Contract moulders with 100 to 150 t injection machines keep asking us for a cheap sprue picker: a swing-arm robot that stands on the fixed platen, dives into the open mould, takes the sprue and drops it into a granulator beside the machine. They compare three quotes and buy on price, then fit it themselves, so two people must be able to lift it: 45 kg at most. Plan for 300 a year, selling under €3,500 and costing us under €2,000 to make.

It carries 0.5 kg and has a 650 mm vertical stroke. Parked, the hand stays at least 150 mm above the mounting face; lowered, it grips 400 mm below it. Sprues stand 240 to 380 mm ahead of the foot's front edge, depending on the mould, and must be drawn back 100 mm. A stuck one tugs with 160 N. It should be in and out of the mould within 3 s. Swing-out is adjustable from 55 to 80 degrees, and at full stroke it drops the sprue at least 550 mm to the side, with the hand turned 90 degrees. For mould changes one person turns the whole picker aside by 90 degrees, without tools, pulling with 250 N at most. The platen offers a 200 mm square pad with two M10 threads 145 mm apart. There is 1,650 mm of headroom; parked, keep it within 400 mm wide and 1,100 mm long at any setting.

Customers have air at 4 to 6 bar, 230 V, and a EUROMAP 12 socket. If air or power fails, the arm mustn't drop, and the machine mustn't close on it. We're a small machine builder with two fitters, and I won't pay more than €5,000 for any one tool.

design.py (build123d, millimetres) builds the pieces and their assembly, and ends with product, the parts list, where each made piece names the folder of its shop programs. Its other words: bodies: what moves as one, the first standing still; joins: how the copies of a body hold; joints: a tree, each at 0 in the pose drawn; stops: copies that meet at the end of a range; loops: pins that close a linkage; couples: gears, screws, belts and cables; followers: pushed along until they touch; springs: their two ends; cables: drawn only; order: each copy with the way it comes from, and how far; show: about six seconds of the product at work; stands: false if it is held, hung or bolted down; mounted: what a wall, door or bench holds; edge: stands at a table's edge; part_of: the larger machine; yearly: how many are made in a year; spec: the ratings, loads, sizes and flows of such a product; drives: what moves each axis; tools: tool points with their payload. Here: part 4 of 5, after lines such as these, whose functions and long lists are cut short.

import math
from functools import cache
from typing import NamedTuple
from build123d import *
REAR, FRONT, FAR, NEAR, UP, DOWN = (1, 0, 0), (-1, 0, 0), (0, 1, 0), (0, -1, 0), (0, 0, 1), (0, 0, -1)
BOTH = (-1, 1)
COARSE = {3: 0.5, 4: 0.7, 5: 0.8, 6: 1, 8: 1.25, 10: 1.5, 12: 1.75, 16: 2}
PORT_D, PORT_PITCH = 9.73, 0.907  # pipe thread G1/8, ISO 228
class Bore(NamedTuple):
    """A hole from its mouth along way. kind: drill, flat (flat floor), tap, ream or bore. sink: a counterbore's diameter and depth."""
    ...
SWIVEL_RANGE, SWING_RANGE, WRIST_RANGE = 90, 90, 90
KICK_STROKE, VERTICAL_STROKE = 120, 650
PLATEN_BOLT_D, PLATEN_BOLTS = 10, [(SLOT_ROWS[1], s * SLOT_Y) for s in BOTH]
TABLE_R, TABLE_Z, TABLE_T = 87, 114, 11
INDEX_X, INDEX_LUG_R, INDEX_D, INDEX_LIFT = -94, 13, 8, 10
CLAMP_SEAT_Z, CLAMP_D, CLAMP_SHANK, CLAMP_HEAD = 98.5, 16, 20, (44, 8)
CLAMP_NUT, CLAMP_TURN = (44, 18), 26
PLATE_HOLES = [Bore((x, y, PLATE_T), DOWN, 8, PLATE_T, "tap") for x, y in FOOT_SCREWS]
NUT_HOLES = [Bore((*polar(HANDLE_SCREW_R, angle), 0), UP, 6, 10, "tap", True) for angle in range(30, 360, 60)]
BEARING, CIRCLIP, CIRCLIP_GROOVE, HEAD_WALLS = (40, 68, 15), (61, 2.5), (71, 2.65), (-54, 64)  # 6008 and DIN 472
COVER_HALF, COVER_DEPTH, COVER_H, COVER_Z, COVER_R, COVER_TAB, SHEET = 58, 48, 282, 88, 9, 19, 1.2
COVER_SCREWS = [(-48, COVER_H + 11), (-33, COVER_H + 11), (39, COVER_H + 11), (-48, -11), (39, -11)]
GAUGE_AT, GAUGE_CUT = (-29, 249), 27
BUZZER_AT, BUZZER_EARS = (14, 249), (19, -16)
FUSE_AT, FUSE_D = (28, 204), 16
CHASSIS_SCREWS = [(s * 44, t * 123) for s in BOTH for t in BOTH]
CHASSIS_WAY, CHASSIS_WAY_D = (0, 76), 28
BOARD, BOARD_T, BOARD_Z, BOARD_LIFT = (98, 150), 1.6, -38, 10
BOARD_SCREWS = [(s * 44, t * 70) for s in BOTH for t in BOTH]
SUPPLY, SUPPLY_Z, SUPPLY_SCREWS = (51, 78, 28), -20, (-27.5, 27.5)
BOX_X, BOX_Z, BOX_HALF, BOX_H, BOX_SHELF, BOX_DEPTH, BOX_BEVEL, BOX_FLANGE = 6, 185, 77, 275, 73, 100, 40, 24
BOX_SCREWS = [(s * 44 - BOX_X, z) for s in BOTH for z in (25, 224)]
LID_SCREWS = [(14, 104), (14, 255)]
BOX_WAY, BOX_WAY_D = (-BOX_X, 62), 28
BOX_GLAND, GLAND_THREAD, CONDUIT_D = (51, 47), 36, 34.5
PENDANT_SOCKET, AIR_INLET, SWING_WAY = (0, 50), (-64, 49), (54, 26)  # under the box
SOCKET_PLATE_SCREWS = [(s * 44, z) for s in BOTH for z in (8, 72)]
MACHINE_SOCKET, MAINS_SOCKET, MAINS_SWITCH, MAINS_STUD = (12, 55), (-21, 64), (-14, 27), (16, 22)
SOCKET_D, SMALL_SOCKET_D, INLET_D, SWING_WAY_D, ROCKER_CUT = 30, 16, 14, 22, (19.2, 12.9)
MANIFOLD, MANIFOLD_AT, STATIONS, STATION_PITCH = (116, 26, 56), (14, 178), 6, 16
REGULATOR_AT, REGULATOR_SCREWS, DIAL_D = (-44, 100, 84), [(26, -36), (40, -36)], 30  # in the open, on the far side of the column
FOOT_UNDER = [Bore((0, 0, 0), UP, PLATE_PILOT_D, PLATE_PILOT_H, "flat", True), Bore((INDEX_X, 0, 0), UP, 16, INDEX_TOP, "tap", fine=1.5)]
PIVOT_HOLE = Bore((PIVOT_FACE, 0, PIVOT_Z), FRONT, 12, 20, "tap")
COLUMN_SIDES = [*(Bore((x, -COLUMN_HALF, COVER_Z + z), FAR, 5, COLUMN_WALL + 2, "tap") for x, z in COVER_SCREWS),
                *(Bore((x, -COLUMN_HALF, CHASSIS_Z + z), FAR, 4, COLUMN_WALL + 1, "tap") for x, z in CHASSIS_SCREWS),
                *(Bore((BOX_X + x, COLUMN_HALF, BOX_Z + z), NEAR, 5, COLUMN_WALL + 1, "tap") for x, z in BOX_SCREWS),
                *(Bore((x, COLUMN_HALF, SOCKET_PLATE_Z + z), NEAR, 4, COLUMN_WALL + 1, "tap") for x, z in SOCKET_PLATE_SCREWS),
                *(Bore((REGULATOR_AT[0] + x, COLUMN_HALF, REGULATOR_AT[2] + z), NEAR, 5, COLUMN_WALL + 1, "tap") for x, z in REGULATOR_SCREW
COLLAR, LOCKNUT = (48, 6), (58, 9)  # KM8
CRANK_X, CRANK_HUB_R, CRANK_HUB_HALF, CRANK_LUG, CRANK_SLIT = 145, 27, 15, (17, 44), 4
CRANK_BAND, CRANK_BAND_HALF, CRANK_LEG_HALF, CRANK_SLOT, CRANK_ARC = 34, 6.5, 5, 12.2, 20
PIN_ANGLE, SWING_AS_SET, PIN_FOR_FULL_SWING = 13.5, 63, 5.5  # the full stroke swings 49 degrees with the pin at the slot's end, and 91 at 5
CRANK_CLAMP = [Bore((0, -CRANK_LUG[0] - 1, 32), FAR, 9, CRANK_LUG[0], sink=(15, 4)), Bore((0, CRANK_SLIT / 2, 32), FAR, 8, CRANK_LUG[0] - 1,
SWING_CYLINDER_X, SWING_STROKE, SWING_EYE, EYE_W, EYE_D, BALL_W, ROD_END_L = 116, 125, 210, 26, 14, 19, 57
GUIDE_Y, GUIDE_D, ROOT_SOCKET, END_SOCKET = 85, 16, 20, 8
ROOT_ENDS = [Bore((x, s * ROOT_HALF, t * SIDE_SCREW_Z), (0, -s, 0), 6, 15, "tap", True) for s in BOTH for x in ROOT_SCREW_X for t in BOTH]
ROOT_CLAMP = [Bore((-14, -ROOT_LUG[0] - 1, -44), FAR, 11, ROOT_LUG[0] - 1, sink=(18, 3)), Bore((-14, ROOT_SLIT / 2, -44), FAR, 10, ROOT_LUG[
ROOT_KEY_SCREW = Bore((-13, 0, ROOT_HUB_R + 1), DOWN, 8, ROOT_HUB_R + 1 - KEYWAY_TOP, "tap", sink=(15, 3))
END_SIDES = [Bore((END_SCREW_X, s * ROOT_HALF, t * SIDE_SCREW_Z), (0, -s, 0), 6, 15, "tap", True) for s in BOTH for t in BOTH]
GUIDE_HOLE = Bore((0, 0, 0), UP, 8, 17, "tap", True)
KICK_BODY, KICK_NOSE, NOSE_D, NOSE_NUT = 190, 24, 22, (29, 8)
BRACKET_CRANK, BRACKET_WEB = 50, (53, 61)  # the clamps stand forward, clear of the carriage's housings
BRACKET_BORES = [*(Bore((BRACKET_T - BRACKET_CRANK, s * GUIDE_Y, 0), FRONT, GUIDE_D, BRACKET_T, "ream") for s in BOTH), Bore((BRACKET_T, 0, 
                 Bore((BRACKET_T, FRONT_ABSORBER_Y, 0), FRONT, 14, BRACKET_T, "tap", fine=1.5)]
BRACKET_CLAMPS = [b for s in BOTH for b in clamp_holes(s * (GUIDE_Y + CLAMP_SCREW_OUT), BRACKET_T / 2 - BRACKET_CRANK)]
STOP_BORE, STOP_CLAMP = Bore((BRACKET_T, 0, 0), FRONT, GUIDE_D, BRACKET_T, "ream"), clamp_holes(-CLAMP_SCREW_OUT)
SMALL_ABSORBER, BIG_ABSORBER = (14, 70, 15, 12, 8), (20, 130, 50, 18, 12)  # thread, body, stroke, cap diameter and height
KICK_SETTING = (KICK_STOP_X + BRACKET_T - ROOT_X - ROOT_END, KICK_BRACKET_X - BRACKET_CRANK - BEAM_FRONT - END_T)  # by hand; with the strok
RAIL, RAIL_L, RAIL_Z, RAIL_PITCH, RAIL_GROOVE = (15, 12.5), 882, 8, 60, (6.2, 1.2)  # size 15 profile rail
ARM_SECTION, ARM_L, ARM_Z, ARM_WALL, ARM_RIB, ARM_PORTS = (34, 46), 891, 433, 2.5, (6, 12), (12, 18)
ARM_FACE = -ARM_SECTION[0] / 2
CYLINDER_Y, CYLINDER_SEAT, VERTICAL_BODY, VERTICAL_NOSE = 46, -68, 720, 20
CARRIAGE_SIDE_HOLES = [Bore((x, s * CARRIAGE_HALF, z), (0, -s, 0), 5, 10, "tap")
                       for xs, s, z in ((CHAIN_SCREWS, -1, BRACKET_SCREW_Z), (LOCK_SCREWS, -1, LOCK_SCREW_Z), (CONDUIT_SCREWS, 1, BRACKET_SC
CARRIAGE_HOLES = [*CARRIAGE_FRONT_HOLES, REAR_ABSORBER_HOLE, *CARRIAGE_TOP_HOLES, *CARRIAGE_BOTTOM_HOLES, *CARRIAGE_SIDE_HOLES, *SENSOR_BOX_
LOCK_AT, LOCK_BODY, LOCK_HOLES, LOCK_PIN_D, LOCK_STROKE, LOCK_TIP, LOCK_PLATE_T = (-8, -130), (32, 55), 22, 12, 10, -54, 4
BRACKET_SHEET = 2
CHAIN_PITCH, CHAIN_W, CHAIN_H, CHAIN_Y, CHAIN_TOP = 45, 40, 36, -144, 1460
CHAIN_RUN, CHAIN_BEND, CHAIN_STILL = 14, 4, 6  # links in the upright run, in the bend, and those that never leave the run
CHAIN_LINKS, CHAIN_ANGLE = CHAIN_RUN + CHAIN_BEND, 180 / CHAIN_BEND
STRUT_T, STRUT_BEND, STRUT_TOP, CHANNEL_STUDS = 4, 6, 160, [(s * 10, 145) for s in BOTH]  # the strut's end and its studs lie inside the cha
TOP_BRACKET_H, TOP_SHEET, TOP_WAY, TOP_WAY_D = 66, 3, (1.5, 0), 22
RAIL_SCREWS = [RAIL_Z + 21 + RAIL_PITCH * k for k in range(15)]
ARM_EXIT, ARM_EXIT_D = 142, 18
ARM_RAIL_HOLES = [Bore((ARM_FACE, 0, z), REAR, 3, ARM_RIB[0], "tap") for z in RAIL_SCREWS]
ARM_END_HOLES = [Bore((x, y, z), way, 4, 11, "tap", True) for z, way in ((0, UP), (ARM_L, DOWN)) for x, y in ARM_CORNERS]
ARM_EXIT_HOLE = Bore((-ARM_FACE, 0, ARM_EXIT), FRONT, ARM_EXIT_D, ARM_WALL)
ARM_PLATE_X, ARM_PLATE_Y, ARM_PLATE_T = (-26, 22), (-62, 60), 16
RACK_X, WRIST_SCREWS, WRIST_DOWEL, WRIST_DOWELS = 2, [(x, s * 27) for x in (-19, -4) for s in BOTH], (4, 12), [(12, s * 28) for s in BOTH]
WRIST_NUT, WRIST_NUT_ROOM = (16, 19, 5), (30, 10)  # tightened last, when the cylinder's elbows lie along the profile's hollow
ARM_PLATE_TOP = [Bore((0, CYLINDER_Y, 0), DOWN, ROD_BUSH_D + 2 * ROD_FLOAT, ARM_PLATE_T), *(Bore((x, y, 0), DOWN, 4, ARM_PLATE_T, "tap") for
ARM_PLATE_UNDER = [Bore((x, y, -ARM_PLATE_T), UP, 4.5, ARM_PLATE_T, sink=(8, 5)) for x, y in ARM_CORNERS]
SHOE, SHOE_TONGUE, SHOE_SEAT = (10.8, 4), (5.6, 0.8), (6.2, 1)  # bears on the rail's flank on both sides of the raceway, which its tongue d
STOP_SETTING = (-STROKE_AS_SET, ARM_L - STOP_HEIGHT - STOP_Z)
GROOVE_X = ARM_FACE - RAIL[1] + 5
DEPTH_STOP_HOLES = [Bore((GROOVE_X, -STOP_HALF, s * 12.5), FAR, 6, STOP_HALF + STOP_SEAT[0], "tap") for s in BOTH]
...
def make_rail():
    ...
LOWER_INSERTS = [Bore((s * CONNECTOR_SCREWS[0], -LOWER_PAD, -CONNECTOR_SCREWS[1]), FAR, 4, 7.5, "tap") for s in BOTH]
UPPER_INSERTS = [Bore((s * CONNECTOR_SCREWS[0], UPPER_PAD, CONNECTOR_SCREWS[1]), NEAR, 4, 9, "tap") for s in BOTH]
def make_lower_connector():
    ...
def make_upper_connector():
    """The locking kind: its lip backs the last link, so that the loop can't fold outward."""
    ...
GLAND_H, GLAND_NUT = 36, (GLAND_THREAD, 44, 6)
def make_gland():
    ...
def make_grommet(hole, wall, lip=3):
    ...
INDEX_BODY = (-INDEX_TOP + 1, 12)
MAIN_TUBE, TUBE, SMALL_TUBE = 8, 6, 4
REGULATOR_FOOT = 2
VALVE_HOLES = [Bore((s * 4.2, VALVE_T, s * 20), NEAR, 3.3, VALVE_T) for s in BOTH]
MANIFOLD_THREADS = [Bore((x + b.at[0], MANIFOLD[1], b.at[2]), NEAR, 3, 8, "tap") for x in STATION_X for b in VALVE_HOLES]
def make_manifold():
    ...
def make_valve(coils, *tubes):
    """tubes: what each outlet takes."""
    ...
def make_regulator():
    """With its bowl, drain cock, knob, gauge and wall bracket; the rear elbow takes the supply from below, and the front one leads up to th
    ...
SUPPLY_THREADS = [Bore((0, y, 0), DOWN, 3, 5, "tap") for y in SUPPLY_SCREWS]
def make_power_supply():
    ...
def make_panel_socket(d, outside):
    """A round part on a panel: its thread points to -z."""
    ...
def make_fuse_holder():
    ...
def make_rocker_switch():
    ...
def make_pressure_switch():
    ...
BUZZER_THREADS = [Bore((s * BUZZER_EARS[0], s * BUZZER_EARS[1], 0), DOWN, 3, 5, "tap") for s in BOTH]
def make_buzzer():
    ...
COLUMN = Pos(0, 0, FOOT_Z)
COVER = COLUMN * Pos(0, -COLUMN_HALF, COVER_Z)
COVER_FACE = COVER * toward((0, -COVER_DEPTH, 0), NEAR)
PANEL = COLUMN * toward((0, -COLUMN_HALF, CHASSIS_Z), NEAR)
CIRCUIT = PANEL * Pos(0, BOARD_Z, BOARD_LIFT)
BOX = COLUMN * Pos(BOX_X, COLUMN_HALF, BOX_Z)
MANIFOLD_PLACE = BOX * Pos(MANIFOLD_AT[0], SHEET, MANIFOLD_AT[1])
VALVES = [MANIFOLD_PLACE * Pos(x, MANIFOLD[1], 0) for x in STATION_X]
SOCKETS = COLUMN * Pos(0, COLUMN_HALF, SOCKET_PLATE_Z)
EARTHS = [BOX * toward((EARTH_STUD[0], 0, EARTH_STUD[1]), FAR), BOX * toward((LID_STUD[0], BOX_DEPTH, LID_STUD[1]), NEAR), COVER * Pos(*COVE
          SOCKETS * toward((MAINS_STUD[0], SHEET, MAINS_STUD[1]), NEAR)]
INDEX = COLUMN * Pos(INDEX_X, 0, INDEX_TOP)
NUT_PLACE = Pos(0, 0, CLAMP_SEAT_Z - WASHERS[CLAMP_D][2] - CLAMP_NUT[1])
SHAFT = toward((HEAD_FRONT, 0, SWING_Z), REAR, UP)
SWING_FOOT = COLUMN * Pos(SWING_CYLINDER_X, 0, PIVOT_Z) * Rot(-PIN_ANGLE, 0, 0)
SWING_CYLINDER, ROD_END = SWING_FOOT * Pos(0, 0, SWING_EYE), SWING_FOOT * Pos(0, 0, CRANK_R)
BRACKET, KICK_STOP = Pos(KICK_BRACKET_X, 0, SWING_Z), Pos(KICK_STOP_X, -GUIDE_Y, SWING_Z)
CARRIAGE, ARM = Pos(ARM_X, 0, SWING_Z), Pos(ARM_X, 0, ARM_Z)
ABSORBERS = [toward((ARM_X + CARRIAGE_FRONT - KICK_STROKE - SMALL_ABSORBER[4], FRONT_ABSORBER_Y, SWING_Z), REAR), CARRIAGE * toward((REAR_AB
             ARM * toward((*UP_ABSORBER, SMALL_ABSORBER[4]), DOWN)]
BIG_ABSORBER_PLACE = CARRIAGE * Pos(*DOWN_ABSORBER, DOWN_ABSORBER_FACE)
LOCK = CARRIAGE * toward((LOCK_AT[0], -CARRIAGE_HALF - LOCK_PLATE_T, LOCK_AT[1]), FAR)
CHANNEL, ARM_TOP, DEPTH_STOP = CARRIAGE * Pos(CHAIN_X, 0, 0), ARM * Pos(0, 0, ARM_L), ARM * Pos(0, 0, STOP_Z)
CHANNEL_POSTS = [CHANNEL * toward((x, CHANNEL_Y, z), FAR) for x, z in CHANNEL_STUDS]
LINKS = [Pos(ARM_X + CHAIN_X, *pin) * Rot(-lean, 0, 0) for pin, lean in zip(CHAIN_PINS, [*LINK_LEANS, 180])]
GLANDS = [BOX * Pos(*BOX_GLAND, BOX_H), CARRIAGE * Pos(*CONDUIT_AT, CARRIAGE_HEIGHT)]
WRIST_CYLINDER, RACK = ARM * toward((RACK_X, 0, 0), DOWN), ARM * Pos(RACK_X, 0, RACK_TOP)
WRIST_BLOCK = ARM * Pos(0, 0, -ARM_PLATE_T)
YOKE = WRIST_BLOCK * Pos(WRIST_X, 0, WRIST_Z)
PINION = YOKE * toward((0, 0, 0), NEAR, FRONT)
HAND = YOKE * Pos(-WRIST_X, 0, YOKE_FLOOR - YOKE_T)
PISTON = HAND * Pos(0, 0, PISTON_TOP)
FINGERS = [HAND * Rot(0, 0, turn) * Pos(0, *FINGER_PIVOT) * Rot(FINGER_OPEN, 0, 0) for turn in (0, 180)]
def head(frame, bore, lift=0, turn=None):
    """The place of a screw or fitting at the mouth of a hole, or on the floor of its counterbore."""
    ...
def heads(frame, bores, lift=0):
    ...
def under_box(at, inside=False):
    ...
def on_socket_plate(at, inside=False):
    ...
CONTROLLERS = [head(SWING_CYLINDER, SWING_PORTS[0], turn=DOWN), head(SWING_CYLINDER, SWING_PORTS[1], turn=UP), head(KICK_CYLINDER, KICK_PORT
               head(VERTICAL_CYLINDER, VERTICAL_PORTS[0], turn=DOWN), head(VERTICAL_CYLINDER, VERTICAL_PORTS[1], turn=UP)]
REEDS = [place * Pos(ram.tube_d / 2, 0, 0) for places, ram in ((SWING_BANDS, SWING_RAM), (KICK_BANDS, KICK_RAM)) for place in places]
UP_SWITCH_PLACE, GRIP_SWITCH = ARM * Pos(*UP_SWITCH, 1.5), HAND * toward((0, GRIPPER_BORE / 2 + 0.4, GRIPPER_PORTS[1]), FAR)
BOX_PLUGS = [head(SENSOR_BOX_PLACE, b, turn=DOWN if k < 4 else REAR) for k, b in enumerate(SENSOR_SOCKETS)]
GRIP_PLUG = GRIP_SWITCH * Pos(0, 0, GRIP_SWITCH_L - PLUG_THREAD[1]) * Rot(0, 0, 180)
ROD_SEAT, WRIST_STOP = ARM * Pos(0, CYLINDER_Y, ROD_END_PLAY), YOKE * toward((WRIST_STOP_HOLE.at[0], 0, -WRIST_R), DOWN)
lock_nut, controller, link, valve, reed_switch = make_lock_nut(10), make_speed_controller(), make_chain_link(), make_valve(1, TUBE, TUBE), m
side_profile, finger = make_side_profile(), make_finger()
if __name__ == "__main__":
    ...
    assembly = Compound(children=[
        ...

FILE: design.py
        *[place * Pos(0, 0, BRACKET_SHEET + STRUT_T) * make_nut(*NUTS["ISO4032 M4"]) for place in CHANNEL_POSTS],  # Channel nut
        CARRIAGE * make_conduit_bracket(),  # Conduit bracket-1
        *[place * make_button_screw(5, 10) for place in heads(CARRIAGE, CARRIAGE_SIDE_HOLES[4:], BRACKET_SHEET)],  # Bracket screw
        *[place * make_gland() for place in GLANDS],  # Conduit gland
        *[place * toward((0, 0, -t), DOWN) * make_nut(*GLAND_NUT) for place, t in zip(GLANDS, (SHEET, BRACKET_SHEET))],  # Gland nut
        LINKS[0] * make_lower_connector(),  # Lower connector-1
        *[place * link for place in LINKS[:-1]],  # Chain link
        LINKS[-1] * make_upper_connector(),  # Upper connector-1
        *[place * make_button_screw(4, 8) for place in (*heads(LINKS[0], LOWER_INSERTS, BRACKET_SHEET), *heads(LINKS[-1], UPPER_INSERTS, TOP_SHEET))],  # Chain screw
        ARM * make_arm_profile(),  # Arm profile-1
        ARM * Pos(ARM_FACE, 0, RAIL_Z) * make_rail(),  # Rail-1
        *[place * make_cap_screw(3, 14) for place in heads(ARM * Pos(ARM_FACE, 0, RAIL_Z), RAIL_HOLES)],  # Rail screw
        ARM * toward(ARM_EXIT_HOLE.at, FRONT) * make_grommet(ARM_EXIT_D, ARM_WALL, 1),  # Arm grommet-1
        ARM_TOP * make_top_bracket(),  # Top bracket-1
        ARM_TOP * Pos(*TOP_WAY) * make_grommet(TOP_WAY_D, TOP_SHEET, 2),  # Top grommet-1
        *[place * make_button_screw(4, 10) for place in heads(ARM, ARM_END_HOLES[4:], TOP_SHEET)],  # Top screw
        DEPTH_STOP * make_depth_stop(),  # Depth stop-1
        DEPTH_STOP * make_stop_shoe(),  # Stop shoe-1
        *[place * make_cap_screw(6, 12) for place in heads(DEPTH_STOP, SHOE_SEATS, 12 - SHOE_SEAT[1])],  # Stop screw
        ARM * make_arm_plate(),  # Arm plate-1
        *[place * make_cap_screw(4, 20) for place in heads(ARM, ARM_PLATE_UNDER)],  # Arm plate screw
        WRIST_CYLINDER * make_wrist_cylinder(),  # Wrist cylinder-1
        WRIST_CYLINDER * make_wrist_rod(),  # Wrist rod-1
        WRIST_CYLINDER * Pos(0, 0, ARM_PLATE_T - WRIST_NUT_ROOM[1]) * make_nut(*WRIST_NUT),  # Wrist cylinder nut-1
        RACK * make_rack(),  # Rack-1
        WRIST_BLOCK * make_wrist_block(),  # Wrist block-1
        *[WRIST_BLOCK * Pos(*at, -WRIST_DOWEL[1] / 2) * make_dowel(*WRIST_DOWEL) for at in WRIST_DOWELS],  # Wrist dowel
        *[place * make_cap_screw(4, 25) for place in heads(WRIST_BLOCK, WRIST_BLOCK_UNDER)],  # Wrist screw
        *[YOKE * toward((0, s * WRIST_HALF, 0), (0, s, 0)) * make_wrist_bush() for s in BOTH],  # Wrist bush
        PINION * make_pinion_shaft(),  # Pinion shaft-1
        YOKE * make_wrist_yoke(),  # Wrist yoke-1
        WRIST_STOP * Pos(0, 0, 16) * make_set_screw(5, 16),  # Wrist stop-1
        head(YOKE, WRIST_STOP_HOLE.reversed(), turn=FAR) * make_nut(*NUTS["ISO4035 M5"]),  # Wrist stop nut-1
        *[place * ring(YOKE_WASHER[0], 5.3, -YOKE_WASHER[1], 0) for place in heads(YOKE, YOKE_SEATS)],  # Yoke washer
        *[place * make_button_screw(5, 10) for place in heads(YOKE, YOKE_SEATS)],  # Yoke screw
        HAND * make_gripper_body(),  # Gripper body-1
        *[place * make_cap_screw(4, 12) for place in heads(YOKE, YOKE_HOLES)],  # Gripper screw
        HAND * make_gripper_plug(),  # Gripper plug-1
        PISTON * make_wedge_piston(),  # Wedge piston-1
        HAND * Pos(0, 0, PLUG_SEAL) * make_o_ring(PLUG_D, 1.5),  # Plug seal-1
        PISTON * Pos(0, 0, PISTON_SEAL) * make_o_ring(GRIPPER_BORE, 2),  # Piston seal-1
        HAND * Pos(0, 0, -GRIPPER_BORE_L) * make_piston_spring(),  # Piston spring-1
        GRIP_SWITCH * make_grip_switch(),  # Grip switch-1
        GRIP_PLUG * make_plug(False),  # Grip plug-1
        head(HAND, GRIPPER_SIDE[1]) * make_nut(5, 8, 2.5),  # Grip switch nut-1
        head(HAND, GRIPPER_SIDE[2]) * make_silencer(),  # Silencer-1
        *[HAND * toward((x, 0, 0), REAR) * make_cheek() for x in (-GRIPPER[0] / 2, GRIPPER[0] / 2 - CHEEK_T)],  # Cheek
        *[HAND * toward((s * GRIPPER[0] / 2, *at), (s, 0, 0)) * make_button_screw(4, 8) for s in BOTH for at in CHEEK_SCREWS],  # Cheek screw
        *[HAND * toward((-FINGER_PIN_L / 2, *at), REAR) * make_finger_pin() for at in reversed(FINGER_PINS)],  # Finger pin
        *[HAND * toward((s * GRIPPER[0] / 2, *at), (s, 0, 0)) * make_button_screw(3, 8) for s in BOTH for at in FINGER_PINS],  # Pin screw
        *[place * finger for place in FINGERS],  # Finger
        *[place * toward((-ROLLER[1] / 2, *ROLLER_AT), REAR) * make_roller() for place in FINGERS],  # Roller
        *[place * toward((-9, *ROLLER_AT), REAR) * make_dowel(ROLLER_PIN_D, 18) for place in FINGERS],  # Roller pin
        HAND * toward((0, -SPRING_SEAT[0], SPRING_SEAT[1]), FAR) * make_finger_spring(),  # Finger spring-1
        PANEL * make_chassis(),  # Chassis-1
        *[PANEL * Pos(*at, SHEET) * make_button_screw(4, 8) for at in CHASSIS_SCREWS],  # Chassis screw
        *[PANEL * Pos(x, BOARD_Z + y, 0) * ring(4.2, 3, 0, BOARD_LIFT) for x, y in BOARD_SCREWS],  # Stand-off
        *[place * make_grommet(CHASSIS_WAY_D, SHEET) for place in (PANEL * Pos(*CHASSIS_WAY, 0), BOX * toward((BOX_WAY[0], 0, BOX_WAY[1]), FAR))],  # Grommet
        PANEL * Pos(0, SUPPLY_Z, 0) * make_power_supply(),  # Power supply-1
        *[PANEL * Pos(0, SUPPLY_Z + y, SHEET) * make_button_screw(3, 5) for y in SUPPLY_SCREWS],  # Supply screw
        CIRCUIT * make_control_board(),  # Control board-1
        *[CIRCUIT * Pos(*at, BOARD_T) * make_button_screw(3, 6) for at in BOARD_SCREWS],  # Board screw
        COVER * make_electric_cover(),  # Electric cover-1
        *[place * make_button_screw(5, 8) for place in heads(COLUMN, COLUMN_SIDES[:len(COVER_SCREWS)], SHEET)],  # Cover screw
        COVER_FACE * Pos(*GAUGE_AT) * make_pressure_switch(),  # Pressure switch-1
        COVER_FACE * Pos(*BUZZER_AT, -SHEET) * make_buzzer(),  # Buzzer-1
        *[COVER_FACE * Pos(*at) * make_button_screw(3, 6) for at in BUZZER_SCREWS],  # Buzzer screw
        COVER_FACE * Pos(*FUSE_AT) * make_fuse_holder(),  # Fuse holder-1
        BOX * make_valve_box(),  # Valve box-1
        *[BOX * toward((x, SHEET, z), FAR) * make_button_screw(5, 8) for x, z in BOX_SCREWS],  # Box screw
        *[BOX * toward((s * (BOX_HALF - SHEET), *at), (-s, 0, 0)) * make_clinch_nut() for s in BOTH for at in LID_SCREWS],  # Clinch nut
        *[BOX * toward((x, 0, z), FAR) * make_stud(35) for x, z in BOX_STUDS],  # Long stud
        *[place * make_stud(10) for place in EARTHS],  # Earth stud
        *[place * Pos(0, 0, SHEET) * make_nut(*NUTS["ISO4032 M4"]) for place in EARTHS],  # Earth nut
        *[BOX * toward((x, SHEET + MANIFOLD[1], z), FAR) * make_nut(*NUTS["ISO4032 M4"]) for x, z in BOX_STUDS],  # Stud nut
        MANIFOLD_PLACE * make_manifold(),  # Manifold-1
        VALVES[0] * make_valve(1, SMALL_TUBE, SMALL_TUBE),  # Shut-off valve-1
        VALVES[1] * make_valve(2, TUBE, TUBE),  # Swing valve-1
        *[place * valve for place in VALVES[2:4]],  # Valve
        VALVES[4] * make_valve(1, SMALL_TUBE, SMALL_TUBE),  # Wrist valve-1
        VALVES[5] * make_valve(1, SMALL_TUBE),  # Grip valve-1
        *[place * make_cap_screw(3, 30) for station in VALVES for place in heads(station, VALVE_HOLES)],  # Valve screw
        COLUMN * Pos(REGULATOR_AT) * make_regulator(),  # Filter regulator-1
        *[place * make_button_screw(5, 10) for place in heads(COLUMN, COLUMN_SIDES[-len(REGULATOR_SCREWS):], REGULATOR_FOOT)],  # Regulator screw
        SOCKETS * make_socket_plate(),  # Socket plate-1
        *[on_socket_plate(at) * make_button_screw(4, 8) for at in SOCKET_PLATE_SCREWS],  # Socket plate screw
        on_socket_plate(MACHINE_SOCKET) * make_panel_socket(SOCKET_D, 16),  # Machine socket-1
        on_socket_plate(MACHINE_SOCKET, True) * make_nut(SOCKET_D, 36, 5),  # Machine socket nut-1
        under_box(PENDANT_SOCKET) * make_panel_socket(SMALL_SOCKET_D, 10),  # Pendant socket-1
        on_socket_plate(MAINS_SOCKET) * make_panel_socket(SMALL_SOCKET_D, 12),  # Mains socket-1
        *[place * make_nut(SMALL_SOCKET_D, 19, 4) for place in (under_box(PENDANT_SOCKET, True), on_socket_plate(MAINS_SOCKET, True), COVER_FACE * toward((*FUSE_AT, -SHEET), DOWN))],  # Panel nut
        under_box(AIR_INLET) * make_panel_socket(INLET_D, 14),  # Air inlet-1
        under_box(AIR_INLET, True) * make_nut(INLET_D, 17, 4),  # Air inlet nut-1
        on_socket_plate(MAINS_SWITCH) * make_rocker_switch(),  # Mains switch-1
        BOX * Pos(*SWING_WAY, 0) * make_grommet(SWING_WAY_D, SHEET),  # Swing grommet-1
        BOX * make_valve_lid(),  # Valve lid-1
        *[BOX * toward((s * (BOX_HALF + SHEET), *at), (s, 0, 0)) * make_button_screw(4, 8) for s in BOTH for at in LID_SCREWS],  # Lid screw
    ])


# ---- The product ----
WHITE, BLACK_STEEL, BRIGHT, BLACK, ALUMINIUM, ANODISED = "#f1f1ee paint", "blackened steel", "zinc steel", "black plastic", "aluminium", "black anodised"


def each(name, first, last=None):
    """Copies 1 to first, or first to last."""
    return [f"{name}-{k}" for k in (range(first, last + 1) if last else range(1, first + 1))]


def one(*names):
    return [f"{name}-1" for name in names]


def spot(frame, *at):
    return [round(v, 3) + 0.0 for v in (frame * Pos(*at)).position]


def way(frame, along=UP):
    return [round(v, 4) + 0.0 for v in (frame * Pos(*along)).position - frame.position]


def female(*bores):
    return [{"male": False, "d": b.d, "pitch": b.pitch, "from": b.at, "to": b.point(b.depth)} for b in bores if b.kind == "tap"]


def male(d, start, end, pitch=None):
    return [{"male": True, "d": d, "pitch": pitch or COARSE[d], "from": (0, 0, start), "to": (0, 0, end)}]


def tapped(d, pitch, start, end):
    return female(Bore((0, 0, start), UP, d, end - start, "tap", fine=pitch))


def made(name, material, finish, threads=None, **more):
    return {name: {"folder": name.lower().replace(" ", "_"), "material": material, "finish": finish, **({"threads": threads} if threads else {}), **more}}


def bought(name, what, finish=None, material=None, grams=None, threads=None, **more):
    words = {"bought": what, "finish": finish, "material": material, "grams": grams, "threads": threads, **more}
    return {name: {key: value for key, value in words.items() if value}}


def standard(finish, sizes):
    return {name: {"bought": size, "finish": finish} for name, size in sizes.items()}


CAST, WROUGHT, PROFILE, STEEL, SHEET_STEEL, PLATE_STEEL = "aluminium A356", "aluminium 6061-T6", "aluminium 6063-T6", "steel C45", "steel DC01", "structural steel S355"
SWING_UNIT, KICK_UNIT = "air cylinder 40 x 125, cushioned, with magnet and rear eye, 10 bar", "air cylinder 25 x 120 with magnet, 10 bar"
VERTICAL_UNIT, WRIST_UNIT = "air cylinder 25 x 650, 10 bar", "slim tandem air cylinder 20 x 20, two pistons, with female rod and barbed elbows, 10 bar"
LOCK_UNIT, INDEX_UNIT = "non-rotating lock cylinder 20 x 10, sprung out with 45 to 58 N, with release knob", "sprung index plunger M16x1.5 with pull ring"
SMALL_UNIT, BIG_UNIT = "hydraulic shock absorber M14x1.5, stroke 15", "hydraulic shock absorber M20x1.5, stroke 50"
CHAIN_UNIT, ROD_END_UNIT, BEARING_UNIT = "drag chain 25 x 25, pitch 45, R 60, its locking connectors with strain relief and M4 brass inserts", "rod end bearing PHS14, M14x1.5", "ball bearing 6008-2RS, 40 x 68 x 15"

PIECES = {
    **made("Pedestal", "cast iron", "#ecebe2 paint"),
    **made("Swivel plate", STEEL, BLACK_STEEL, female(*PLATE_HOLES)),
    **made("Clamp bolt", STEEL, BLACK_STEEL, male(CLAMP_D, *CLAMP_BOLT_THREAD)),
    **made("Clamp nut", STEEL, BLACK_STEEL, female(CLAMP_NUT_THREAD, *NUT_HOLES)),
    **made("Handle", PLATE_STEEL, "nickel"),
    **made("Column", CAST, WHITE, female(*FOOT_UNDER, PIVOT_HOLE, *COLUMN_SIDES)),
    **made("Electric cover", SHEET_STEEL, WHITE),
    **made("Chassis", "galvanised steel DX51D", BRIGHT),
    **made("Control board", "FR4", "green"),
    **made("Valve box", SHEET_STEEL, WHITE),
    **made("Valve lid", SHEET_STEEL, WHITE),
    **made("Socket plate", SHEET_STEEL, WHITE),
    **made("Swing shaft", STEEL, BLACK_STEEL, male(BEARING[0], *SHAFT_THREAD, 1.5)),
    **made("Bearing spacer", WROUGHT, ALUMINIUM),
    **made("Crank", CAST, WHITE, female(*CRANK_CLAMP)),
    **made("Crank pin", STEEL, BLACK_STEEL, [t for thread in CRANK_PIN_THREADS for t in male(*thread)]),
    **made("Pivot pin", STEEL, BLACK_STEEL, [t for thread in PIVOT_PIN_THREADS for t in male(*thread)]),
    **made("Beam root", CAST, WHITE, female(*ROOT_ENDS, *ROOT_CLAMP, ROOT_KEY_SCREW)),
    **made("Side profile", PROFILE, WHITE),
    **made("End plate", WROUGHT, WHITE, female(*END_SIDES)),
    **made("Guide shaft", "hardened shaft steel", "chrome", female(GUIDE_HOLE)),
    **made("Kick bracket", WROUGHT, ALUMINIUM, female(*BRACKET_BORES, *BRACKET_CLAMPS)),
    **made("Kick stop", WROUGHT, ALUMINIUM, female(*STOP_CLAMP)),
    **made("Carriage", CAST, WHITE, female(*CARRIAGE_HOLES)),
    **made("Lock plate", PLATE_STEEL, "nickel"),
    **made("Chain strut", PLATE_STEEL, WHITE),
    **made("Chain channel", SHEET_STEEL, WHITE),
    **made("Conduit bracket", SHEET_STEEL, WHITE),
    **made("Top bracket", SHEET_STEEL, WHITE),
    **made("Arm profile", PROFILE, WHITE, female(*ARM_RAIL_HOLES, *ARM_END_HOLES)),
    **made("Arm plate", WROUGHT, ALUMINIUM, female(*ARM_PLATE_TOP)),
    **made("Depth stop", STEEL, "nickel", female(*DEPTH_STOP_HOLES)),
    **made("Stop shoe", "brass C360", "brass"),
    **made("Rod bush", STEEL, BLACK_STEEL, female(ROD_BUSH_THREAD)),
    **made("Wrist block", WROUGHT, ANODISED),
    **made("Wrist yoke", WROUGHT, ANODISED, female(WRIST_STOP_HOLE)),
    **made("Wrist bush", "phosphor bronze", "bronze"),
    **made("Pinion shaft", "alloy steel 42CrMo4", BLACK_STEEL, female(*PINION_HOLES)),
    **made("Rack", "alloy steel 42CrMo4", BLACK_STEEL, male(RACK_STUD[0], 1.5, RACK_STUD[1])),
    **made("Gripper body", WROUGHT, ANODISED, female(*GRIPPER_TOP, *GRIPPER_SIDE, *GRIPPER_CHEEK_HOLES, *GRIPPER_TOOL_HOLES)),
    **made("Gripper plug", WROUGHT, ALUMINIUM),
    **made("Wedge piston", "alloy steel 42CrMo4", "steel"),
    **made("Cheek", "stainless steel 304", "stainless steel"),
    **made("Finger", STEEL, "nickel"),
    **made("Finger pin", "stainless steel 303", "stainless steel", female(FINGER_PIN_THREAD)),
    **made("Roller", "bearing steel 100Cr6", "steel"),
    **made("Piston spring", "spring steel", "steel"),
    **made("Finger spring", "spring steel", "steel"),
    **standard(BLACK_STEEL, {
        "Handle screw": "ISO4762 M6x16", "Foot screw": "ISO4762 M8x14", "Crank screw": "ISO4762 M8x30", "Root screw": "ISO4762 M10x40", "Key screw": "ISO4762 M8x12",
        "Guide screw": "ISO4762 M8x20", "Side screw": "ISO4762 M6x16", "Clamp screw": "ISO4762 M6x30", "Block screw": "ISO4762 M4x16", "Lock plate screw": "ISO4762 M5x12",
        "Lock screw": "ISO4762 M4x12", "Rail screw": "ISO4762 M3x14", "Stop screw": "ISO4762 M6x12", "Arm plate screw": "ISO4762 M4x20", "Wrist screw": "ISO4762 M4x25",
        "Gripper screw": "ISO4762 M4x12", "Valve screw": "ISO4762 M3x30", "Cheek screw": "ISO7380 M4x8", "Pin screw": "ISO7380 M3x8", "Cover screw": "ISO7380 M5x8",
        "Buzzer screw": "ISO7380 M3x6", "Lid screw": "ISO7380 M4x8", "Top screw": "ISO7380 M4x10", "Eye nut": "ISO7040 M10", "Eye washer": "ISO7089 M10",
        "Crank pin nut": "ISO7040 M12", "Crank pin washer": "ISO7089 M12", "Clamp washer": "ISO7089 M16", "Keeper screw": "ISO4026 M5x6", "Wrist stop": "ISO4026 M5x16",
        "Sensor box screw": "ISO4762 M4x20", "Socket plate screw": "ISO7380 M4x8", "Regulator screw": "ISO7380 M5x10"}),
    **standard(BRIGHT, {
        "Bracket screw": "ISO7380 M5x10", "Strut screw": "ISO7380 M5x12", "Chain screw": "ISO7380 M4x8", "Yoke screw": "ISO7380 M5x10", "Chassis screw": "ISO7380 M4x8",
        "Supply screw": "ISO7380 M3x5", "Board screw": "ISO7380 M3x6", "Box screw": "ISO7380 M5x8", "Swing rod nut": "ISO4035 M14x1.5", "Kick rod nut": "ISO4035 M10x1.25",
        "Vertical rod nut": "ISO4035 M10x1.25", "Absorber nut": "ISO4035 M14x1.5", "Down absorber nut": "ISO4035 M20x1.5", "Up switch nut": "ISO4035 M12x1",
        "Stud nut": "ISO4032 M4", "Clinch nut": "CLINCH M4", "Long stud": "STUD M4x35", "Stand-off": "STANDOFF M3x10",
        "Channel nut": "ISO4032 M4", "Earth nut": "ISO4032 M4", "Wrist stop nut": "ISO4035 M5", "Rod washer": "ISO7089 M10", "Line clip screw": "ISO7380 M4x8",
        "Platen washer": "ISO7089 M10"}),
    **bought("Platen bolt", "hex head bolt M10, 30 long, drawn without the end that lies in the platen", BRIGHT, "steel", None, male(PLATEN_BOLT_D, -PLATEN_GRIP, 0)),
    **standard(WHITE, {"Channel stud": "STUD M4x10", "Earth stud": "STUD M4x10"}),
    **standard("steel", {"Clamp pin": "ISO2338 5x32", "Swivel stop": "ISO2338 8x14", "Roller pin": "ISO2338 3x18", "Wrist dowel": "ISO2338 4x12"}),
    **bought("Plug seal", "ORING 18x1.5", "black rubber", "rubber NBR"),
    **bought("Piston seal", "ORING 16x2", "black rubber", "rubber NBR"),
    **bought("Yoke washer", "wide washer DIN 9021 M5", BRIGHT, "steel"),
    **bought("Root key", "parallel key DIN 6885 A 10x8x45", "steel", "steel"),
    **bought("Crank key", "parallel key DIN 6885 A 10x8x25", "steel", "steel"),
    **bought("Circlip", "circlip DIN 472 68 x 2.5", BLACK_STEEL, "spring steel", flexible=True),
    **bought("Bearing outer ring", BEARING_UNIT, BLACK_STEEL, "steel", 135),
    **bought("Bearing inner ring", BEARING_UNIT, BLACK_STEEL, "steel", 60),
    **bought("Shaft locknut", "self-locking shaft nut KM8, M40x1.5", BLACK_STEEL, "steel", 85, tapped(BEARING[0], 1.5, 0, LOCKNUT[1])),
    **bought("Index body", INDEX_UNIT, BRIGHT, "steel", 50, male(16, INDEX_BODY[0], 0, 1.5)),
    **bought("Index pin", INDEX_UNIT, "chrome", "steel", 22),
    **bought("Swing cylinder", SWING_UNIT, "#e9e7e4 paint", "aluminium", 520, female(*SWING_PORTS)),
    **bought("Swing rod", SWING_UNIT, "chrome", "steel", 370, male(EYE_D, *SWING_ROD_THREAD, 1.5)),
    **bought("Rod end", ROD_END_UNIT, BRIGHT, "steel", 130, tapped(EYE_D, 1.5, -ROD_END_L, 26 - ROD_END_L)),
    **bought("Rod end ball", ROD_END_UNIT, "chrome", "steel", 35),
    **bought("Kick cylinder", KICK_UNIT, "#e9e7e4 paint", "aluminium", 210, female(*KICK_PORTS) + male(NOSE_D, 0, KICK_NOSE, 1.5)),
    **bought("Kick rod", KICK_UNIT, "chrome", "steel", 130, male(KICK_RAM.rod, KICK_ROD_TIP - 20, KICK_ROD_TIP, 1.25)),
    **bought("Vertical cylinder", VERTICAL_UNIT, "#e9e7e4 paint", "aluminium", 460, female(*VERTICAL_PORTS) + male(NOSE_D, 0, VERTICAL_NOSE, 1.5)),
    **bought("Vertical rod", VERTICAL_UNIT, "chrome", "steel", 480, male(VERTICAL_RAM.rod, VERTICAL_ROD_TIP - 30, VERTICAL_ROD_TIP, 1.25)),
    **bought("Wrist cylinder", WRIST_UNIT, ALUMINIUM, "aluminium", 90, male(WRIST_RAM.nose_d, 0, WRIST_RAM.nose_l, 1.5)),

    **bought("Wrist rod", WRIST_UNIT, "chrome", "steel", 55, female(WRIST_ROD_HOLE)),
    **bought("Wrist cylinder nut", "lock nut M16x1.5, 19 across flats", BRIGHT, "steel", None, tapped(WRIST_NUT[0], 1.5, 0, WRIST_NUT[2])),
    **bought("Lock cylinder", LOCK_UNIT, ALUMINIUM, "aluminium", 130, female(*LOCK_THREADS, LOCK_PORT)),
    **bought("Lock pin", LOCK_UNIT, BLACK_STEEL, "steel", 70),
    **bought("Nose nut", "cylinder nut M22x1.5", BRIGHT, "steel", None, tapped(NOSE_D, 1.5, 0, NOSE_NUT[1])),
    **bought("Absorber", SMALL_UNIT, BLACK_STEEL, "steel", 62, male(SMALL_ABSORBER[0], -SMALL_ABSORBER[1], 0, 1.5)),
    **bought("Plunger", SMALL_UNIT, "chrome", "steel", 6),
    **bought("Plunger cap", SMALL_UNIT, BLACK, "PA6", 2),
    **bought("Down absorber", BIG_UNIT, BLACK_STEEL, "steel", 240, male(BIG_ABSORBER[0], -BIG_ABSORBER[1], 0, 1.5)),
    **bought("Down plunger", BIG_UNIT, "chrome", "steel", 18),
    **bought("Down plunger cap", BIG_UNIT, BLACK, "PA6", 5),
    **bought("Speed controller", "meter-out speed controller G1/8 for 6 mm tube", BLACK, "brass", 18, male(PORT_D, -6, 0, PORT_PITCH)),
    **bought("Check controller", "meter-out speed controller with pilot check valve and hand release, G1/8 for 6 mm tube, twin 4 mm pilot", BLACK, "brass", 36, male(PORT_D, -6, 0, PORT_PITCH)),
    **bought("Elbow", "push-in elbow M5 for 4 mm tube", "nickel", "brass", 5, male(5, -4, 0)),
    **bought("Silencer", "sintered vent silencer M5", "bronze", "bronze", 2, male(5, -4, 0)),
    **bought("Reed switch", "reed switch 24 V for round cylinders", "light grey plastic", "PBT-GF30", 9),
    **bought("Swing band", "band clip for a 40 mm cylinder", "stainless steel", "stainless steel", 4, flexible=True),
    **bought("Kick band", "band clip for a 25 mm cylinder", "stainless steel", "stainless steel", 2, flexible=True),
    **bought("Up switch", "inductive proximity switch M12x1, 4 mm on any metal, 24 V NPN", "nickel", "brass", 25, male(12, 0, UP_SWITCH_L - 4, 1)),
    **bought("Grip switch", "inductive proximity switch M5x0.5, 24 V NPN, with M8 connector", "stainless steel", "stainless steel", 6,
             male(5, 0, GRIP_SWITCH_L - 8, 0.5) + male(PLUG_THREAD[0], GRIP_SWITCH_L - 6, GRIP_SWITCH_L, 1)),
    **bought("Grip plug", "keyed angled cable socket M8, 3 poles", BLACK, "PA6", 5, tapped(PLUG_THREAD[0], 1, 0, PLUG_THREAD[1])),
    **bought("Sensor plug", "keyed angled cable plug M8", BLACK, "PA6", 5, male(PLUG_THREAD[0], -PLUG_THREAD[1], 0, 1)),
    **bought("Sensor box", "passive sensor box 24 V, four M8 sockets and a six-pole M8 socket for its lead", BLACK, "PA6", 40, female(*SENSOR_SOCKETS)),
    **bought("Line clip", "screw-on clamp for four 4 mm lines", BLACK, "PA6", 2),
    **bought("Grip switch nut", "thin lock nut M5x0.5", "stainless steel", "stainless steel", None, tapped(5, 0.5, 0, 2.5)),
    **bought("Cable tie", "cable tie clip 6 x 150", BLACK, "PA6", 1),
    **bought("Ball bushing", "linear ball bushing LM16UU, 16 x 28 x 37", "steel", "steel", 70),
    **bought("Rail", "profile rail EGR15R x 882", "steel", "steel", 1100),
    **bought("Guide block", "linear guide block EGH15CA", "steel", "steel", 150, female(*BLOCK_THREADS)),
    **bought("Chain link", CHAIN_UNIT, BLACK, "PA6-GF30", 24),
    **bought("Lower connector", CHAIN_UNIT, BLACK, "PA6-GF30", 28, female(*LOWER_INSERTS)),
    **bought("Upper connector", CHAIN_UNIT, BLACK, "PA6-GF30", 28, female(*UPPER_INSERTS)),
    **bought("Conduit gland", "conduit gland M36x2 for corrugated conduit AD34.5", BLACK, "PA6", 30, male(GLAND_THREAD, -11, 0, 2)),
    **bought("Gland nut", "gland nut M36x2", BLACK, "PA6", 5, tapped(GLAND_THREAD, 2, 0, GLAND_NUT[2])),
    **bought("Grommet", "grommet for a 28 mm hole", "black rubber", "rubber NBR"),
    **bought("Swing grommet", "grommet for a 22 mm hole", "black rubber", "rubber NBR"),
    **bought("Top grommet", "grommet for a 22 mm hole in 3 mm plate", "black rubber", "rubber NBR"),
    **bought("Arm grommet", "grommet for an 18 mm hole", "black rubber", "rubber NBR"),
    **bought("Manifold", "valve manifold, 5 stations behind a shut-off station, pitch 16, with silencers and two pilot outlets", ALUMINIUM, "aluminium", 330, female(*MANIFOLD_THREADS)),
    **bought("Shut-off valve", "solenoid soft-start and dump valve 3/2, normally closed, with two pilot outlets, 24 V 0.6 W", "light grey plastic", "aluminium", 75),
    **bought("Grip valve", "solenoid valve 3/2, normally closed, 24 V 0.6 W", "light grey plastic", "aluminium", 75),
    **bought("Wrist valve", "solenoid valve 5/2, spring return, with exhaust throttles, 24 V 0.6 W", "light grey plastic", "aluminium", 80),
    **bought("Valve", "solenoid valve 5/2, spring return, 24 V 0.6 W", "light grey plastic", "aluminium", 75),
    **bought("Swing valve", "solenoid valve 5/2, two coils, 24 V 0.6 W", "light grey plastic", "aluminium", 95),
    **bought("Filter regulator", "filter regulator G1/4, 0.5 to 8 bar, with gauge, drain cock and bracket", "dark grey plastic", "aluminium", 260),
    **bought("Power supply", "enclosed power supply 100-240 V to 24 V 1.1 A 26 W", ALUMINIUM, "aluminium", 200, female(*SUPPLY_THREADS)),
    **bought("Pressure switch", "digital pressure switch 0 to 10 bar, 24 V, with snap-in bezel", "dark grey plastic", "ABS", 40),
    **bought("Buzzer", "piezo buzzer 24 V 10 mA, with M3 brass inserts", BLACK, "ABS", 10, female(*BUZZER_THREADS)),
    **bought("Fuse holder", "panel fuse holder 250 V with fuse 5 x 20, T 1 A", BLACK, "bakelite", 10, male(FUSE_D, -11, 0, 1)),
    **bought("Mains switch", "snap-in rocker switch 250 V 6 A", BLACK, "PA6 V0", 5),
    **bought("Machine socket", "keyed round socket, 32 poles, for the EUROMAP 12 lead", "nickel", "brass", 45, male(SOCKET_D, -11, 0, 1)),
    **bought("Machine socket nut", "panel nut M30x1", "nickel", "brass", None, tapped(SOCKET_D, 1, 0, 5)),
    **bought("Pendant socket", "keyed round socket GX16, 8 poles", "nickel", "brass", 12, male(SMALL_SOCKET_D, -11, 0, 1)),
    **bought("Mains socket", "keyed round mains inlet, 2 poles and earth, 250 V 5 A", BLACK, "PA6 V0", 10, male(SMALL_SOCKET_D, -11, 0, 1)),
    **bought("Panel nut", "panel nut M16x1", "nickel", "brass", None, tapped(SMALL_SOCKET_D, 1, 0, 4)),
    **bought("Air inlet", "push-in bulkhead union M14x1 for 8 mm tube", "nickel", "brass", 18, male(INLET_D, -11, 0, 1)),
    **bought("Air inlet nut", "panel nut M14x1", "nickel", "brass", None, tapped(INLET_D, 1, 0, 4)),
}


def link_body(k):
    return f"link {k}" if k > CHAIN_STILL else "carriage"


BODIES = {
    "pedestal": one("Pedestal", "Clamp bolt", "Clamp pin", "Clamp washer") + each("Platen bolt", 2) + each("Platen washer", 2),
    "handle": one("Clamp nut", "Handle") + each("Handle screw", 2),
    "column": one("Swivel plate", "Swivel stop", "Column", "Index body", "Pivot pin", "Eye washer", "Eye nut", "Conduit gland", "Gland nut", "Chassis", "Power supply", "Control board",
                  "Electric cover", "Pressure switch", "Buzzer", "Fuse holder", "Valve box", "Manifold", "Shut-off valve", "Swing valve", "Wrist valve", "Grip valve", "Filter regulator",
                  "Machine socket", "Machine socket nut", "Pendant socket", "Mains socket", "Air inlet", "Air inlet nut", "Mains switch", "Swing grommet", "Valve lid", "Socket plate")
    + [copy for name, count in (("Foot screw", 4), ("Bearing outer ring", 2), ("Chassis screw", 4), ("Stand-off", 4), ("Grommet", 2), ("Supply screw", 2), ("Board screw", 4),
                                ("Cover screw", 5), ("Buzzer screw", 2), ("Box screw", 4), ("Clinch nut", 4), ("Long stud", 2), ("Stud nut", 2), ("Regulator screw", 2), ("Socket plate screw", 4), ("Valve", 2),
                                ("Valve screw", 12), ("Panel nut", 3), ("Lid screw", 4), ("Earth stud", 4), ("Earth nut", 4), ("Circlip", 2)) for copy in each(name, count)],
    "index pin": one("Index pin"),
    "beam": one("Swing shaft", "Bearing spacer", "Shaft locknut", "Root key", "Crank key", "Crank", "Crank screw", "Beam root", "Root screw", "Key screw", "End plate")
    + each("Bearing inner ring", 2) + each("Guide shaft", 2) + each("Guide screw", 2) + each("Side profile", 2) + each("Side screw", 12),
    "crank pin": one("Crank pin", "Crank pin washer", "Crank pin nut", "Rod end ball") + ["Eye washer-2", "Eye nut-2"],
    "swing barrel": one("Swing cylinder") + each("Check controller", 2) + each("Swing band", 2) + each("Reed switch", 2),
    "swing rod": one("Swing rod", "Swing rod nut", "Rod end"),
    "kick bracket": one("Kick bracket", "Kick cylinder", "Nose nut", "Absorber", "Absorber nut") + each("Clamp screw", 2) + each("Speed controller", 2) + each("Kick band", 2) + each("Reed switch", 3, 4),
    "kick stop": ["Kick stop-1", "Clamp screw-3"],
    "carriage": one("Carriage", "Kick rod", "Kick rod nut", "Down absorber", "Down absorber nut", "Up switch", "Up switch nut", "Vertical cylinder", "Lock plate", "Lock cylinder", "Elbow",
                    "Chain strut", "Chain channel", "Conduit bracket", "Lower connector", "Sensor box", "Line clip", "Line clip screw") + ["Nose nut-2", "Conduit gland-2", "Gland nut-2"] + each("Absorber", 2, 3) + each("Absorber nut", 2, 3)
    + each("Check controller", 3, 4) + each("Sensor plug", len(BOX_PLUGS)) + each("Sensor box screw", 2)
    + [copy for name, count in (("Ball bushing", 4), ("Keeper screw", 4), ("Guide block", 2), ("Block screw", 8), ("Cable tie", 2), ("Lock plate screw", 2), ("Lock screw", 4),
                                ("Bracket screw", 2), ("Strut screw", 2), ("Channel stud", 2), ("Channel nut", 2), ("Chain screw", 2), ("Chain link", CHAIN_STILL)) for copy in each(name, count)],
    **{f"{name} plunger": [f"Plunger-{k}", f"Plunger cap-{k}"] for k, name in enumerate(("front", "rear", "up"), 1)},
    "down plunger": one("Down plunger", "Down plunger cap"),
    "lock pin": one("Lock pin"),
    "arm": one("Arm profile", "Rail", "Arm grommet", "Top bracket", "Arm plate", "Vertical rod", "Vertical rod nut", "Wrist cylinder", "Wrist block", "Upper connector",
               "Top grommet", "Rod washer", "Rod bush", "Wrist cylinder nut") + each("Wrist dowel", 2)
    + each("Rail screw", len(RAIL_SCREWS)) + each("Top screw", 4) + each("Arm plate screw", 4) + each("Wrist screw", 4) + each("Wrist bush", 2) + each("Chain screw", 3, 4),
    "depth stop": one("Depth stop", "Stop shoe") + each("Stop screw", 2),
    "rack": one("Rack", "Wrist rod"),
    "hand": one("Pinion shaft", "Wrist yoke", "Gripper body", "Gripper plug", "Plug seal", "Piston spring", "Grip switch", "Grip switch nut", "Silencer", "Finger spring",
                "Grip plug", "Wrist stop", "Wrist stop nut") + ["Elbow-2"]
    + each("Yoke washer", 2) + each("Yoke screw", 2) + each("Gripper screw", 4) + each("Cheek", 2) + each("Cheek screw", 4) + each("Finger pin", 2) + each("Pin screw", 4),
    "piston": one("Wedge piston", "Piston seal"),
    **{f"finger {k}": [f"Finger-{k}", f"Roller-{k}", f"Roller pin-{k}"] for k in (1, 2)},
    **{link_body(k): [f"Chain link-{k}"] for k in range(CHAIN_STILL + 1, CHAIN_LINKS + 1)},
}

# Screws on the links that move, and those of the handle and the pivot pin, go in with medium threadlocker, which is not listed as a join
JOINS = [
    ["Clamp pin-1", "Clamp bolt-1", "press"], ["Swivel stop-1", "Swivel plate-1", "press"],
    ["Bearing inner ring-1", "Swing shaft-1", "press"], *([dowel, "Wrist block-1", "press"] for dowel in each("Wrist dowel", 2)),
    ["Crank-1", "Swing shaft-1", "clamp"], ["Beam root-1", "Swing shaft-1", "clamp"],
    *([bush, "Wrist block-1", "press"] for bush in each("Wrist bush", 2)),
    *([f"Roller pin-{k}", f"Finger-{k}", "press"] for k in (1, 2)),
    *([band, f"{axis} cylinder-1", "clamp"] for axis in ("Swing", "Kick") for band in each(f"{axis} band", 2)),
    *([band, switch, "clamp"] for band, switch in zip(each("Swing band", 2) + each("Kick band", 2), each("Reed switch", 4))),
    *([tie, "Vertical cylinder-1", "clamp"] for tie in each("Cable tie", 2)),
    *([f"Chain link-{k}", f"Chain link-{k + 1}", "linked"] for k in range(1, CHAIN_STILL)),
    *([post, "Chassis-1", "press"] for post in each("Stand-off", 4)),
    *([insert, "Valve box-1", "press"] for insert in each("Clinch nut", 4) + each("Long stud", 2)),
    *([stud, sheet, "press"] for stud, sheet in zip(each("Earth stud", 4), one("Valve box", "Valve lid", "Electric cover", "Socket plate"))),
    *([stud, "Chain channel-1", "press"] for stud in each("Channel stud", 2)),
    ["Pressure switch-1", "Electric cover-1", "snap"], ["Mains switch-1", "Socket plate-1", "snap"],
]


def joint(name, kind, on, moves, frame, axis, span, **more):
    return {"name": name, "type": kind, "on": on, "moves": moves, "at": spot(frame, 0, 0, 0), "axis": axis, **({"range": span} if span else {}), **more}


def chain_bend(k, down):
    """How far the chain is bent at its pin k when the arm is so far down."""
    start = CHAIN_RUN - down / (2 * CHAIN_PITCH)
    return CHAIN_ANGLE * max(0, min(k + 0.5, start + CHAIN_BEND) - max(k - 0.5, start))


JOINTS = [
    # The handle's swing ends on the wall of the pedestal's window.
    joint("clamp", "screw", "pedestal", "handle", NUT_PLACE, DOWN, [0, CLAMP_TURN], pitch=COARSE[CLAMP_D], holds_by=one("Clamp nut", "Clamp washer")),
    joint("swivel", "hinge", "pedestal", "column", Pos(0, 0, TABLE_Z), UP, [0, SWIVEL_RANGE], after={"clamp": CLAMP_TURN, "index": INDEX_LIFT}, holds_by=one("Clamp bolt", "Swivel plate")),
    joint("index", "slide", "column", "index pin", INDEX, UP, [0, INDEX_LIFT], holds_by=one("Index body", "Index pin")),
    # With the crank pin in the other half of its slot, and switch SW1 over, the beam swings as far to the other side; one side is listed
    joint("swing", "hinge", "column", "beam", SHAFT, REAR, [0, SWING_RANGE], after={"swing setting": PIN_FOR_FULL_SWING - PIN_ANGLE}),
    joint("swing setting", "hinge", "beam", "crank pin", SWING_FOOT * Pos(CRANK_X - SWING_CYLINDER_X, 0, 0), FRONT, [-CRANK_ARC - PIN_ANGLE, CRANK_ARC - PIN_ANGLE], holds_by=one("Crank pin washer", "Crank")),
    joint("swing pivot", "hinge", "column", "swing barrel", SWING_FOOT, FRONT, None),
    joint("swing ram", "slide", "swing barrel", "swing rod", SWING_CYLINDER, way(SWING_CYLINDER), [0, SWING_STROKE]),
    # Bracket and stop are shifted together, so that the absorbers stay at the ends of the stroke.
    joint("kick setting", "slide", "beam", "kick bracket", BRACKET * Pos(-BRACKET_CRANK, GUIDE_Y, 0), FRONT, KICK_SETTING, after={"kick stop": KICK_SETTING[0]}, holds_by=one("Kick bracket", "Guide shaft")),
    joint("kick stop", "slide", "beam", "kick stop", KICK_STOP, FRONT, KICK_SETTING, after={"kick setting": KICK_SETTING[1]}, holds_by=one("Kick stop", "Guide shaft")),
    joint("kick", "slide", "kick bracket", "carriage", CARRIAGE, FRONT, [0, KICK_STROKE]),
    joint("front absorber", "slide", "kick bracket", "front plunger", ABSORBERS[0], REAR, [-SMALL_ABSORBER[2], 0]),
    joint("rear absorber", "slide", "carriage", "rear plunger", ABSORBERS[1], REAR, [0, SMALL_ABSORBER[2]]),
    joint("up absorber", "slide", "carriage", "up plunger", ABSORBERS[2], DOWN, [0, SMALL_ABSORBER[2]]),
    joint("down absorber", "slide", "carriage", "down plunger", BIG_ABSORBER_PLACE, UP, [-BIG_ABSORBER[2], 0]),
    joint("lock", "slide", "carriage", "lock pin", LOCK, NEAR, [0, LOCK_STROKE]),
    joint("vertical", "slide", "carriage", "arm", CARRIAGE * Pos(GROOVE_X, 0, 0), DOWN, [0, VERTICAL_STROKE], after={"lock": LOCK_STROKE, "depth setting": STOP_SETTING[1]}),
    joint("depth setting", "slide", "arm", "depth stop", DEPTH_STOP * Pos(GROOVE_X, 0, 0), UP, STOP_SETTING, holds_by=one("Stop shoe", "Rail")),
    # The controller flips the hand only with the beam swung out and the arm down; with the arm up and the kick back, the fingers would meet the column.
    joint("wrist", "hinge", "arm", "hand", YOKE, NEAR, [0, WRIST_RANGE]),
    joint("wrist ram", "slide", "arm", "rack", RACK, DOWN, [-WRIST_SPARE, WRIST_STROKE - WRIST_SPARE]),
    joint("grip", "slide", "hand", "piston", PISTON, DOWN, [0, GRIP_STROKE]),
    *(joint(f"finger {k}", "hinge", "hand", f"finger {k}", place, way(place, REAR), [-FINGER_OPEN, 0]) for k, place in enumerate(FINGERS, 1)),
    *(joint(f"chain {k}", "hinge", link_body(k), link_body(k + 1), LINKS[k], FRONT, [-3 - chain_bend(k, 0), CHAIN_ANGLE + 3 - chain_bend(k, 0)], limp=True) for k in range(CHAIN_STILL, CHAIN_LINKS)),
]


def put(copies, source=None, travel=30):
    copies = [copies] if isinstance(copies, str) else copies
    return {"put": copies, **({"from": source, "travel": travel} if source else {})}


def laid(copy, how="opened"):
    return {"put": [copy], "in_place": how}


def group(name, source, travel, *steps):
    return [{"group": name, "steps": list(steps)}, put(f"@{name}", source, travel)]


def absorber(k):
    return [f"Absorber-{k}", f"Plunger-{k}", f"Plunger cap-{k}"]


ORDER = [
    put("Pedestal-1"), *(step for k, s in enumerate(BOTH, 1) for step in (put(f"Platen washer-{k}", UP, 10), {"put": [f"Platen bolt-{k}"], "path": [[0, 0, 35], [0, s * 40, 0]]})),
    *group("swivel", UP, 50, put("Swivel plate-1"), put("Swivel stop-1", DOWN), put("Clamp bolt-1", UP, 50), put("Clamp pin-1", REAR)),
    put("Clamp washer-1", DOWN, 105), put("Clamp nut-1", DOWN, 105), put("Handle-1", REAR, 100), put(each("Handle screw", 2), DOWN, 90),
    put("Column-1", UP), put(each("Foot screw", 4), UP), put(one("Index body", "Index pin"), UP, 50), put("Pivot pin-1", REAR),
    put("Circlip-1", FRONT), put("Circlip-2", REAR),
    *group("shaft", FRONT, 250, put("Swing shaft-1"), put(one("Bearing outer ring", "Bearing inner ring"), REAR, 245), put("Bearing spacer-1", REAR, 230)),
    put(["Bearing outer ring-2", "Bearing inner ring-2"], REAR, 85), put("Shaft locknut-1", REAR, 70), put("Root key-1", UP, 15), put("Crank key-1", DOWN, 15),
    *group("swing cylinder", REAR, 70,
           put(one("Swing cylinder", "Swing rod")), put("Swing rod nut-1", way(SWING_CYLINDER), 35), put(one("Rod end", "Rod end ball"), way(SWING_CYLINDER)),
           put("Crank pin-1", REAR, 45), put("Eye washer-2", FRONT), put("Eye nut-2", FRONT), put(each("Check controller", 2), way(CONTROLLERS[0]), 15), *map(laid, each("Swing band", 2)),
           put(each("Reed switch", 2), way(REEDS[0], REAR), 10)),
    put("Eye washer-1", REAR), put("Eye nut-1", REAR), put("Crank-1", REAR, 45), put("Crank screw-1", NEAR, 40), put("Crank pin washer-1", REAR), put("Crank pin nut-1", REAR),
    put("Beam root-1", FRONT, 70), put("Root screw-1", NEAR, 50), put("Key screw-1", UP), put(each("Guide shaft", 2), FRONT),
    put("Kick stop-1", FRONT, 430), put("Clamp screw-3", UP, 40),
    *group("carriage", FRONT, 410,
           put("Carriage-1"), put(["Ball bushing-1", "Ball bushing-3"], FRONT, 45), put(["Ball bushing-2", "Ball bushing-4"], REAR, 45),
           put(each("Keeper screw", 2), NEAR, 15), put(each("Keeper screw", 3, 4), FAR, 15), put("Line clip-1", FRONT, 10), put("Line clip screw-1", FRONT, 15),
           put("Sensor box-1", FAR, 40), put(each("Sensor box screw", 2), FAR, 25), put(each("Sensor plug", len(BOX_PLUGS)), FAR, 15),
           put(each("Guide block", 2), REAR, 70), put(each("Block screw", 8), FRONT),
           put(absorber(2), REAR, 80), put("Absorber nut-2", REAR), put(absorber(3), DOWN, 80), put("Absorber nut-3", DOWN, 35), put("Up switch-1", DOWN, 40), put("Up switch nut-1", DOWN, 35),
           put(one("Down absorber", "Down plunger", "Down plunger cap"), UP, 130), put("Down absorber nut-1", UP, 90),
           put(one("Vertical cylinder", "Vertical rod"), UP, 210), put("Nose nut-2", DOWN, 50), put("Vertical rod nut-1", DOWN),
           put("Check controller-3", REAR, 15), put("Check controller-4", FRONT, 15), *(laid(tie, "tied") for tie in each("Cable tie", 2))),
    *group("kick", FRONT, 200,
           put("Kick bracket-1"), put(one("Kick cylinder", "Kick rod"), FRONT, 170), put("Nose nut-1", REAR, 160), put("Kick rod nut-1", REAR), put(absorber(1), FRONT, 60),
           put("Absorber nut-1", FRONT, 60), put(each("Speed controller", 2), UP, 15), *map(laid, each("Kick band", 2)), put(each("Reed switch", 3, 4), way(REEDS[2], REAR), 10)),
    put(each("Clamp screw", 2), UP, 40), put("End plate-1", FRONT), put(each("Guide screw", 2), FRONT),
    put("Side profile-1", NEAR), put(each("Side screw", 6), NEAR), put("Side profile-2", FAR), put(each("Side screw", 7, 12), FAR),
    *group("arm", UP, 300, put("Arm profile-1"), put("Arm grommet-1", REAR, 8), put("Rail-1", FRONT), put(each("Rail screw", len(RAIL_SCREWS)), FRONT)),
    put("Rod washer-1", DOWN), *group("arm foot", DOWN, 125, put("Arm plate-1"), put(one("Wrist cylinder", "Wrist rod"), UP, 20)),
    put(each("Arm plate screw", 4), DOWN), put(one("Wrist cylinder nut", "Rod bush"), DOWN), put("Rack-1", DOWN),
    *group("wrist block", DOWN, 50, put("Wrist block-1"), put(each("Wrist dowel", 2), UP, 15)), put(each("Wrist screw", 4), DOWN, 60),
    put("Pinion shaft-1", FAR, 80), put("Wrist bush-1", NEAR), put("Wrist bush-2", FAR),
    *group("hand", DOWN, 50,
           put("Gripper body-1"), put("Piston spring-1", UP, 80), *group("piston", UP, 120, put("Wedge piston-1"), laid("Piston seal-1")),
           *group("plug", UP, 20, put("Gripper plug-1"), laid("Plug seal-1")), *group("grip switch", FAR, 15, put("Grip switch-1"), put("Grip switch nut-1", NEAR, 15)),
           put(["Elbow-2", "Silencer-1"], FAR, 15), put("Grip plug-1", FAR, 10),
           put("Wrist yoke-1", UP, 10), put(each("Gripper screw", 4), UP, 20), put("Wrist stop-1", DOWN, 15), put("Wrist stop nut-1", DOWN, 15),
           put("Cheek-1", FRONT, 10), put(each("Cheek screw", 2), FRONT, 15),
           *group("finger 1", FAR, 30, put("Finger-1"), put("Roller-1", UP, 15), put("Roller pin-1", REAR, 25), put("Finger pin-1", REAR, 25)), put("Pin screw-2", FRONT, 15),
           put("Finger spring-1", NEAR, 20),
           *group("finger 2", NEAR, 30, put("Finger-2"), put("Roller-2", UP, 15), put("Roller pin-2", REAR, 25), put("Finger pin-2", REAR, 25)), put("Pin screw-1", FRONT, 15),
           put("Cheek-2", REAR, 10), put(each("Cheek screw", 3, 4) + each("Pin screw", 3, 4), REAR, 15)),
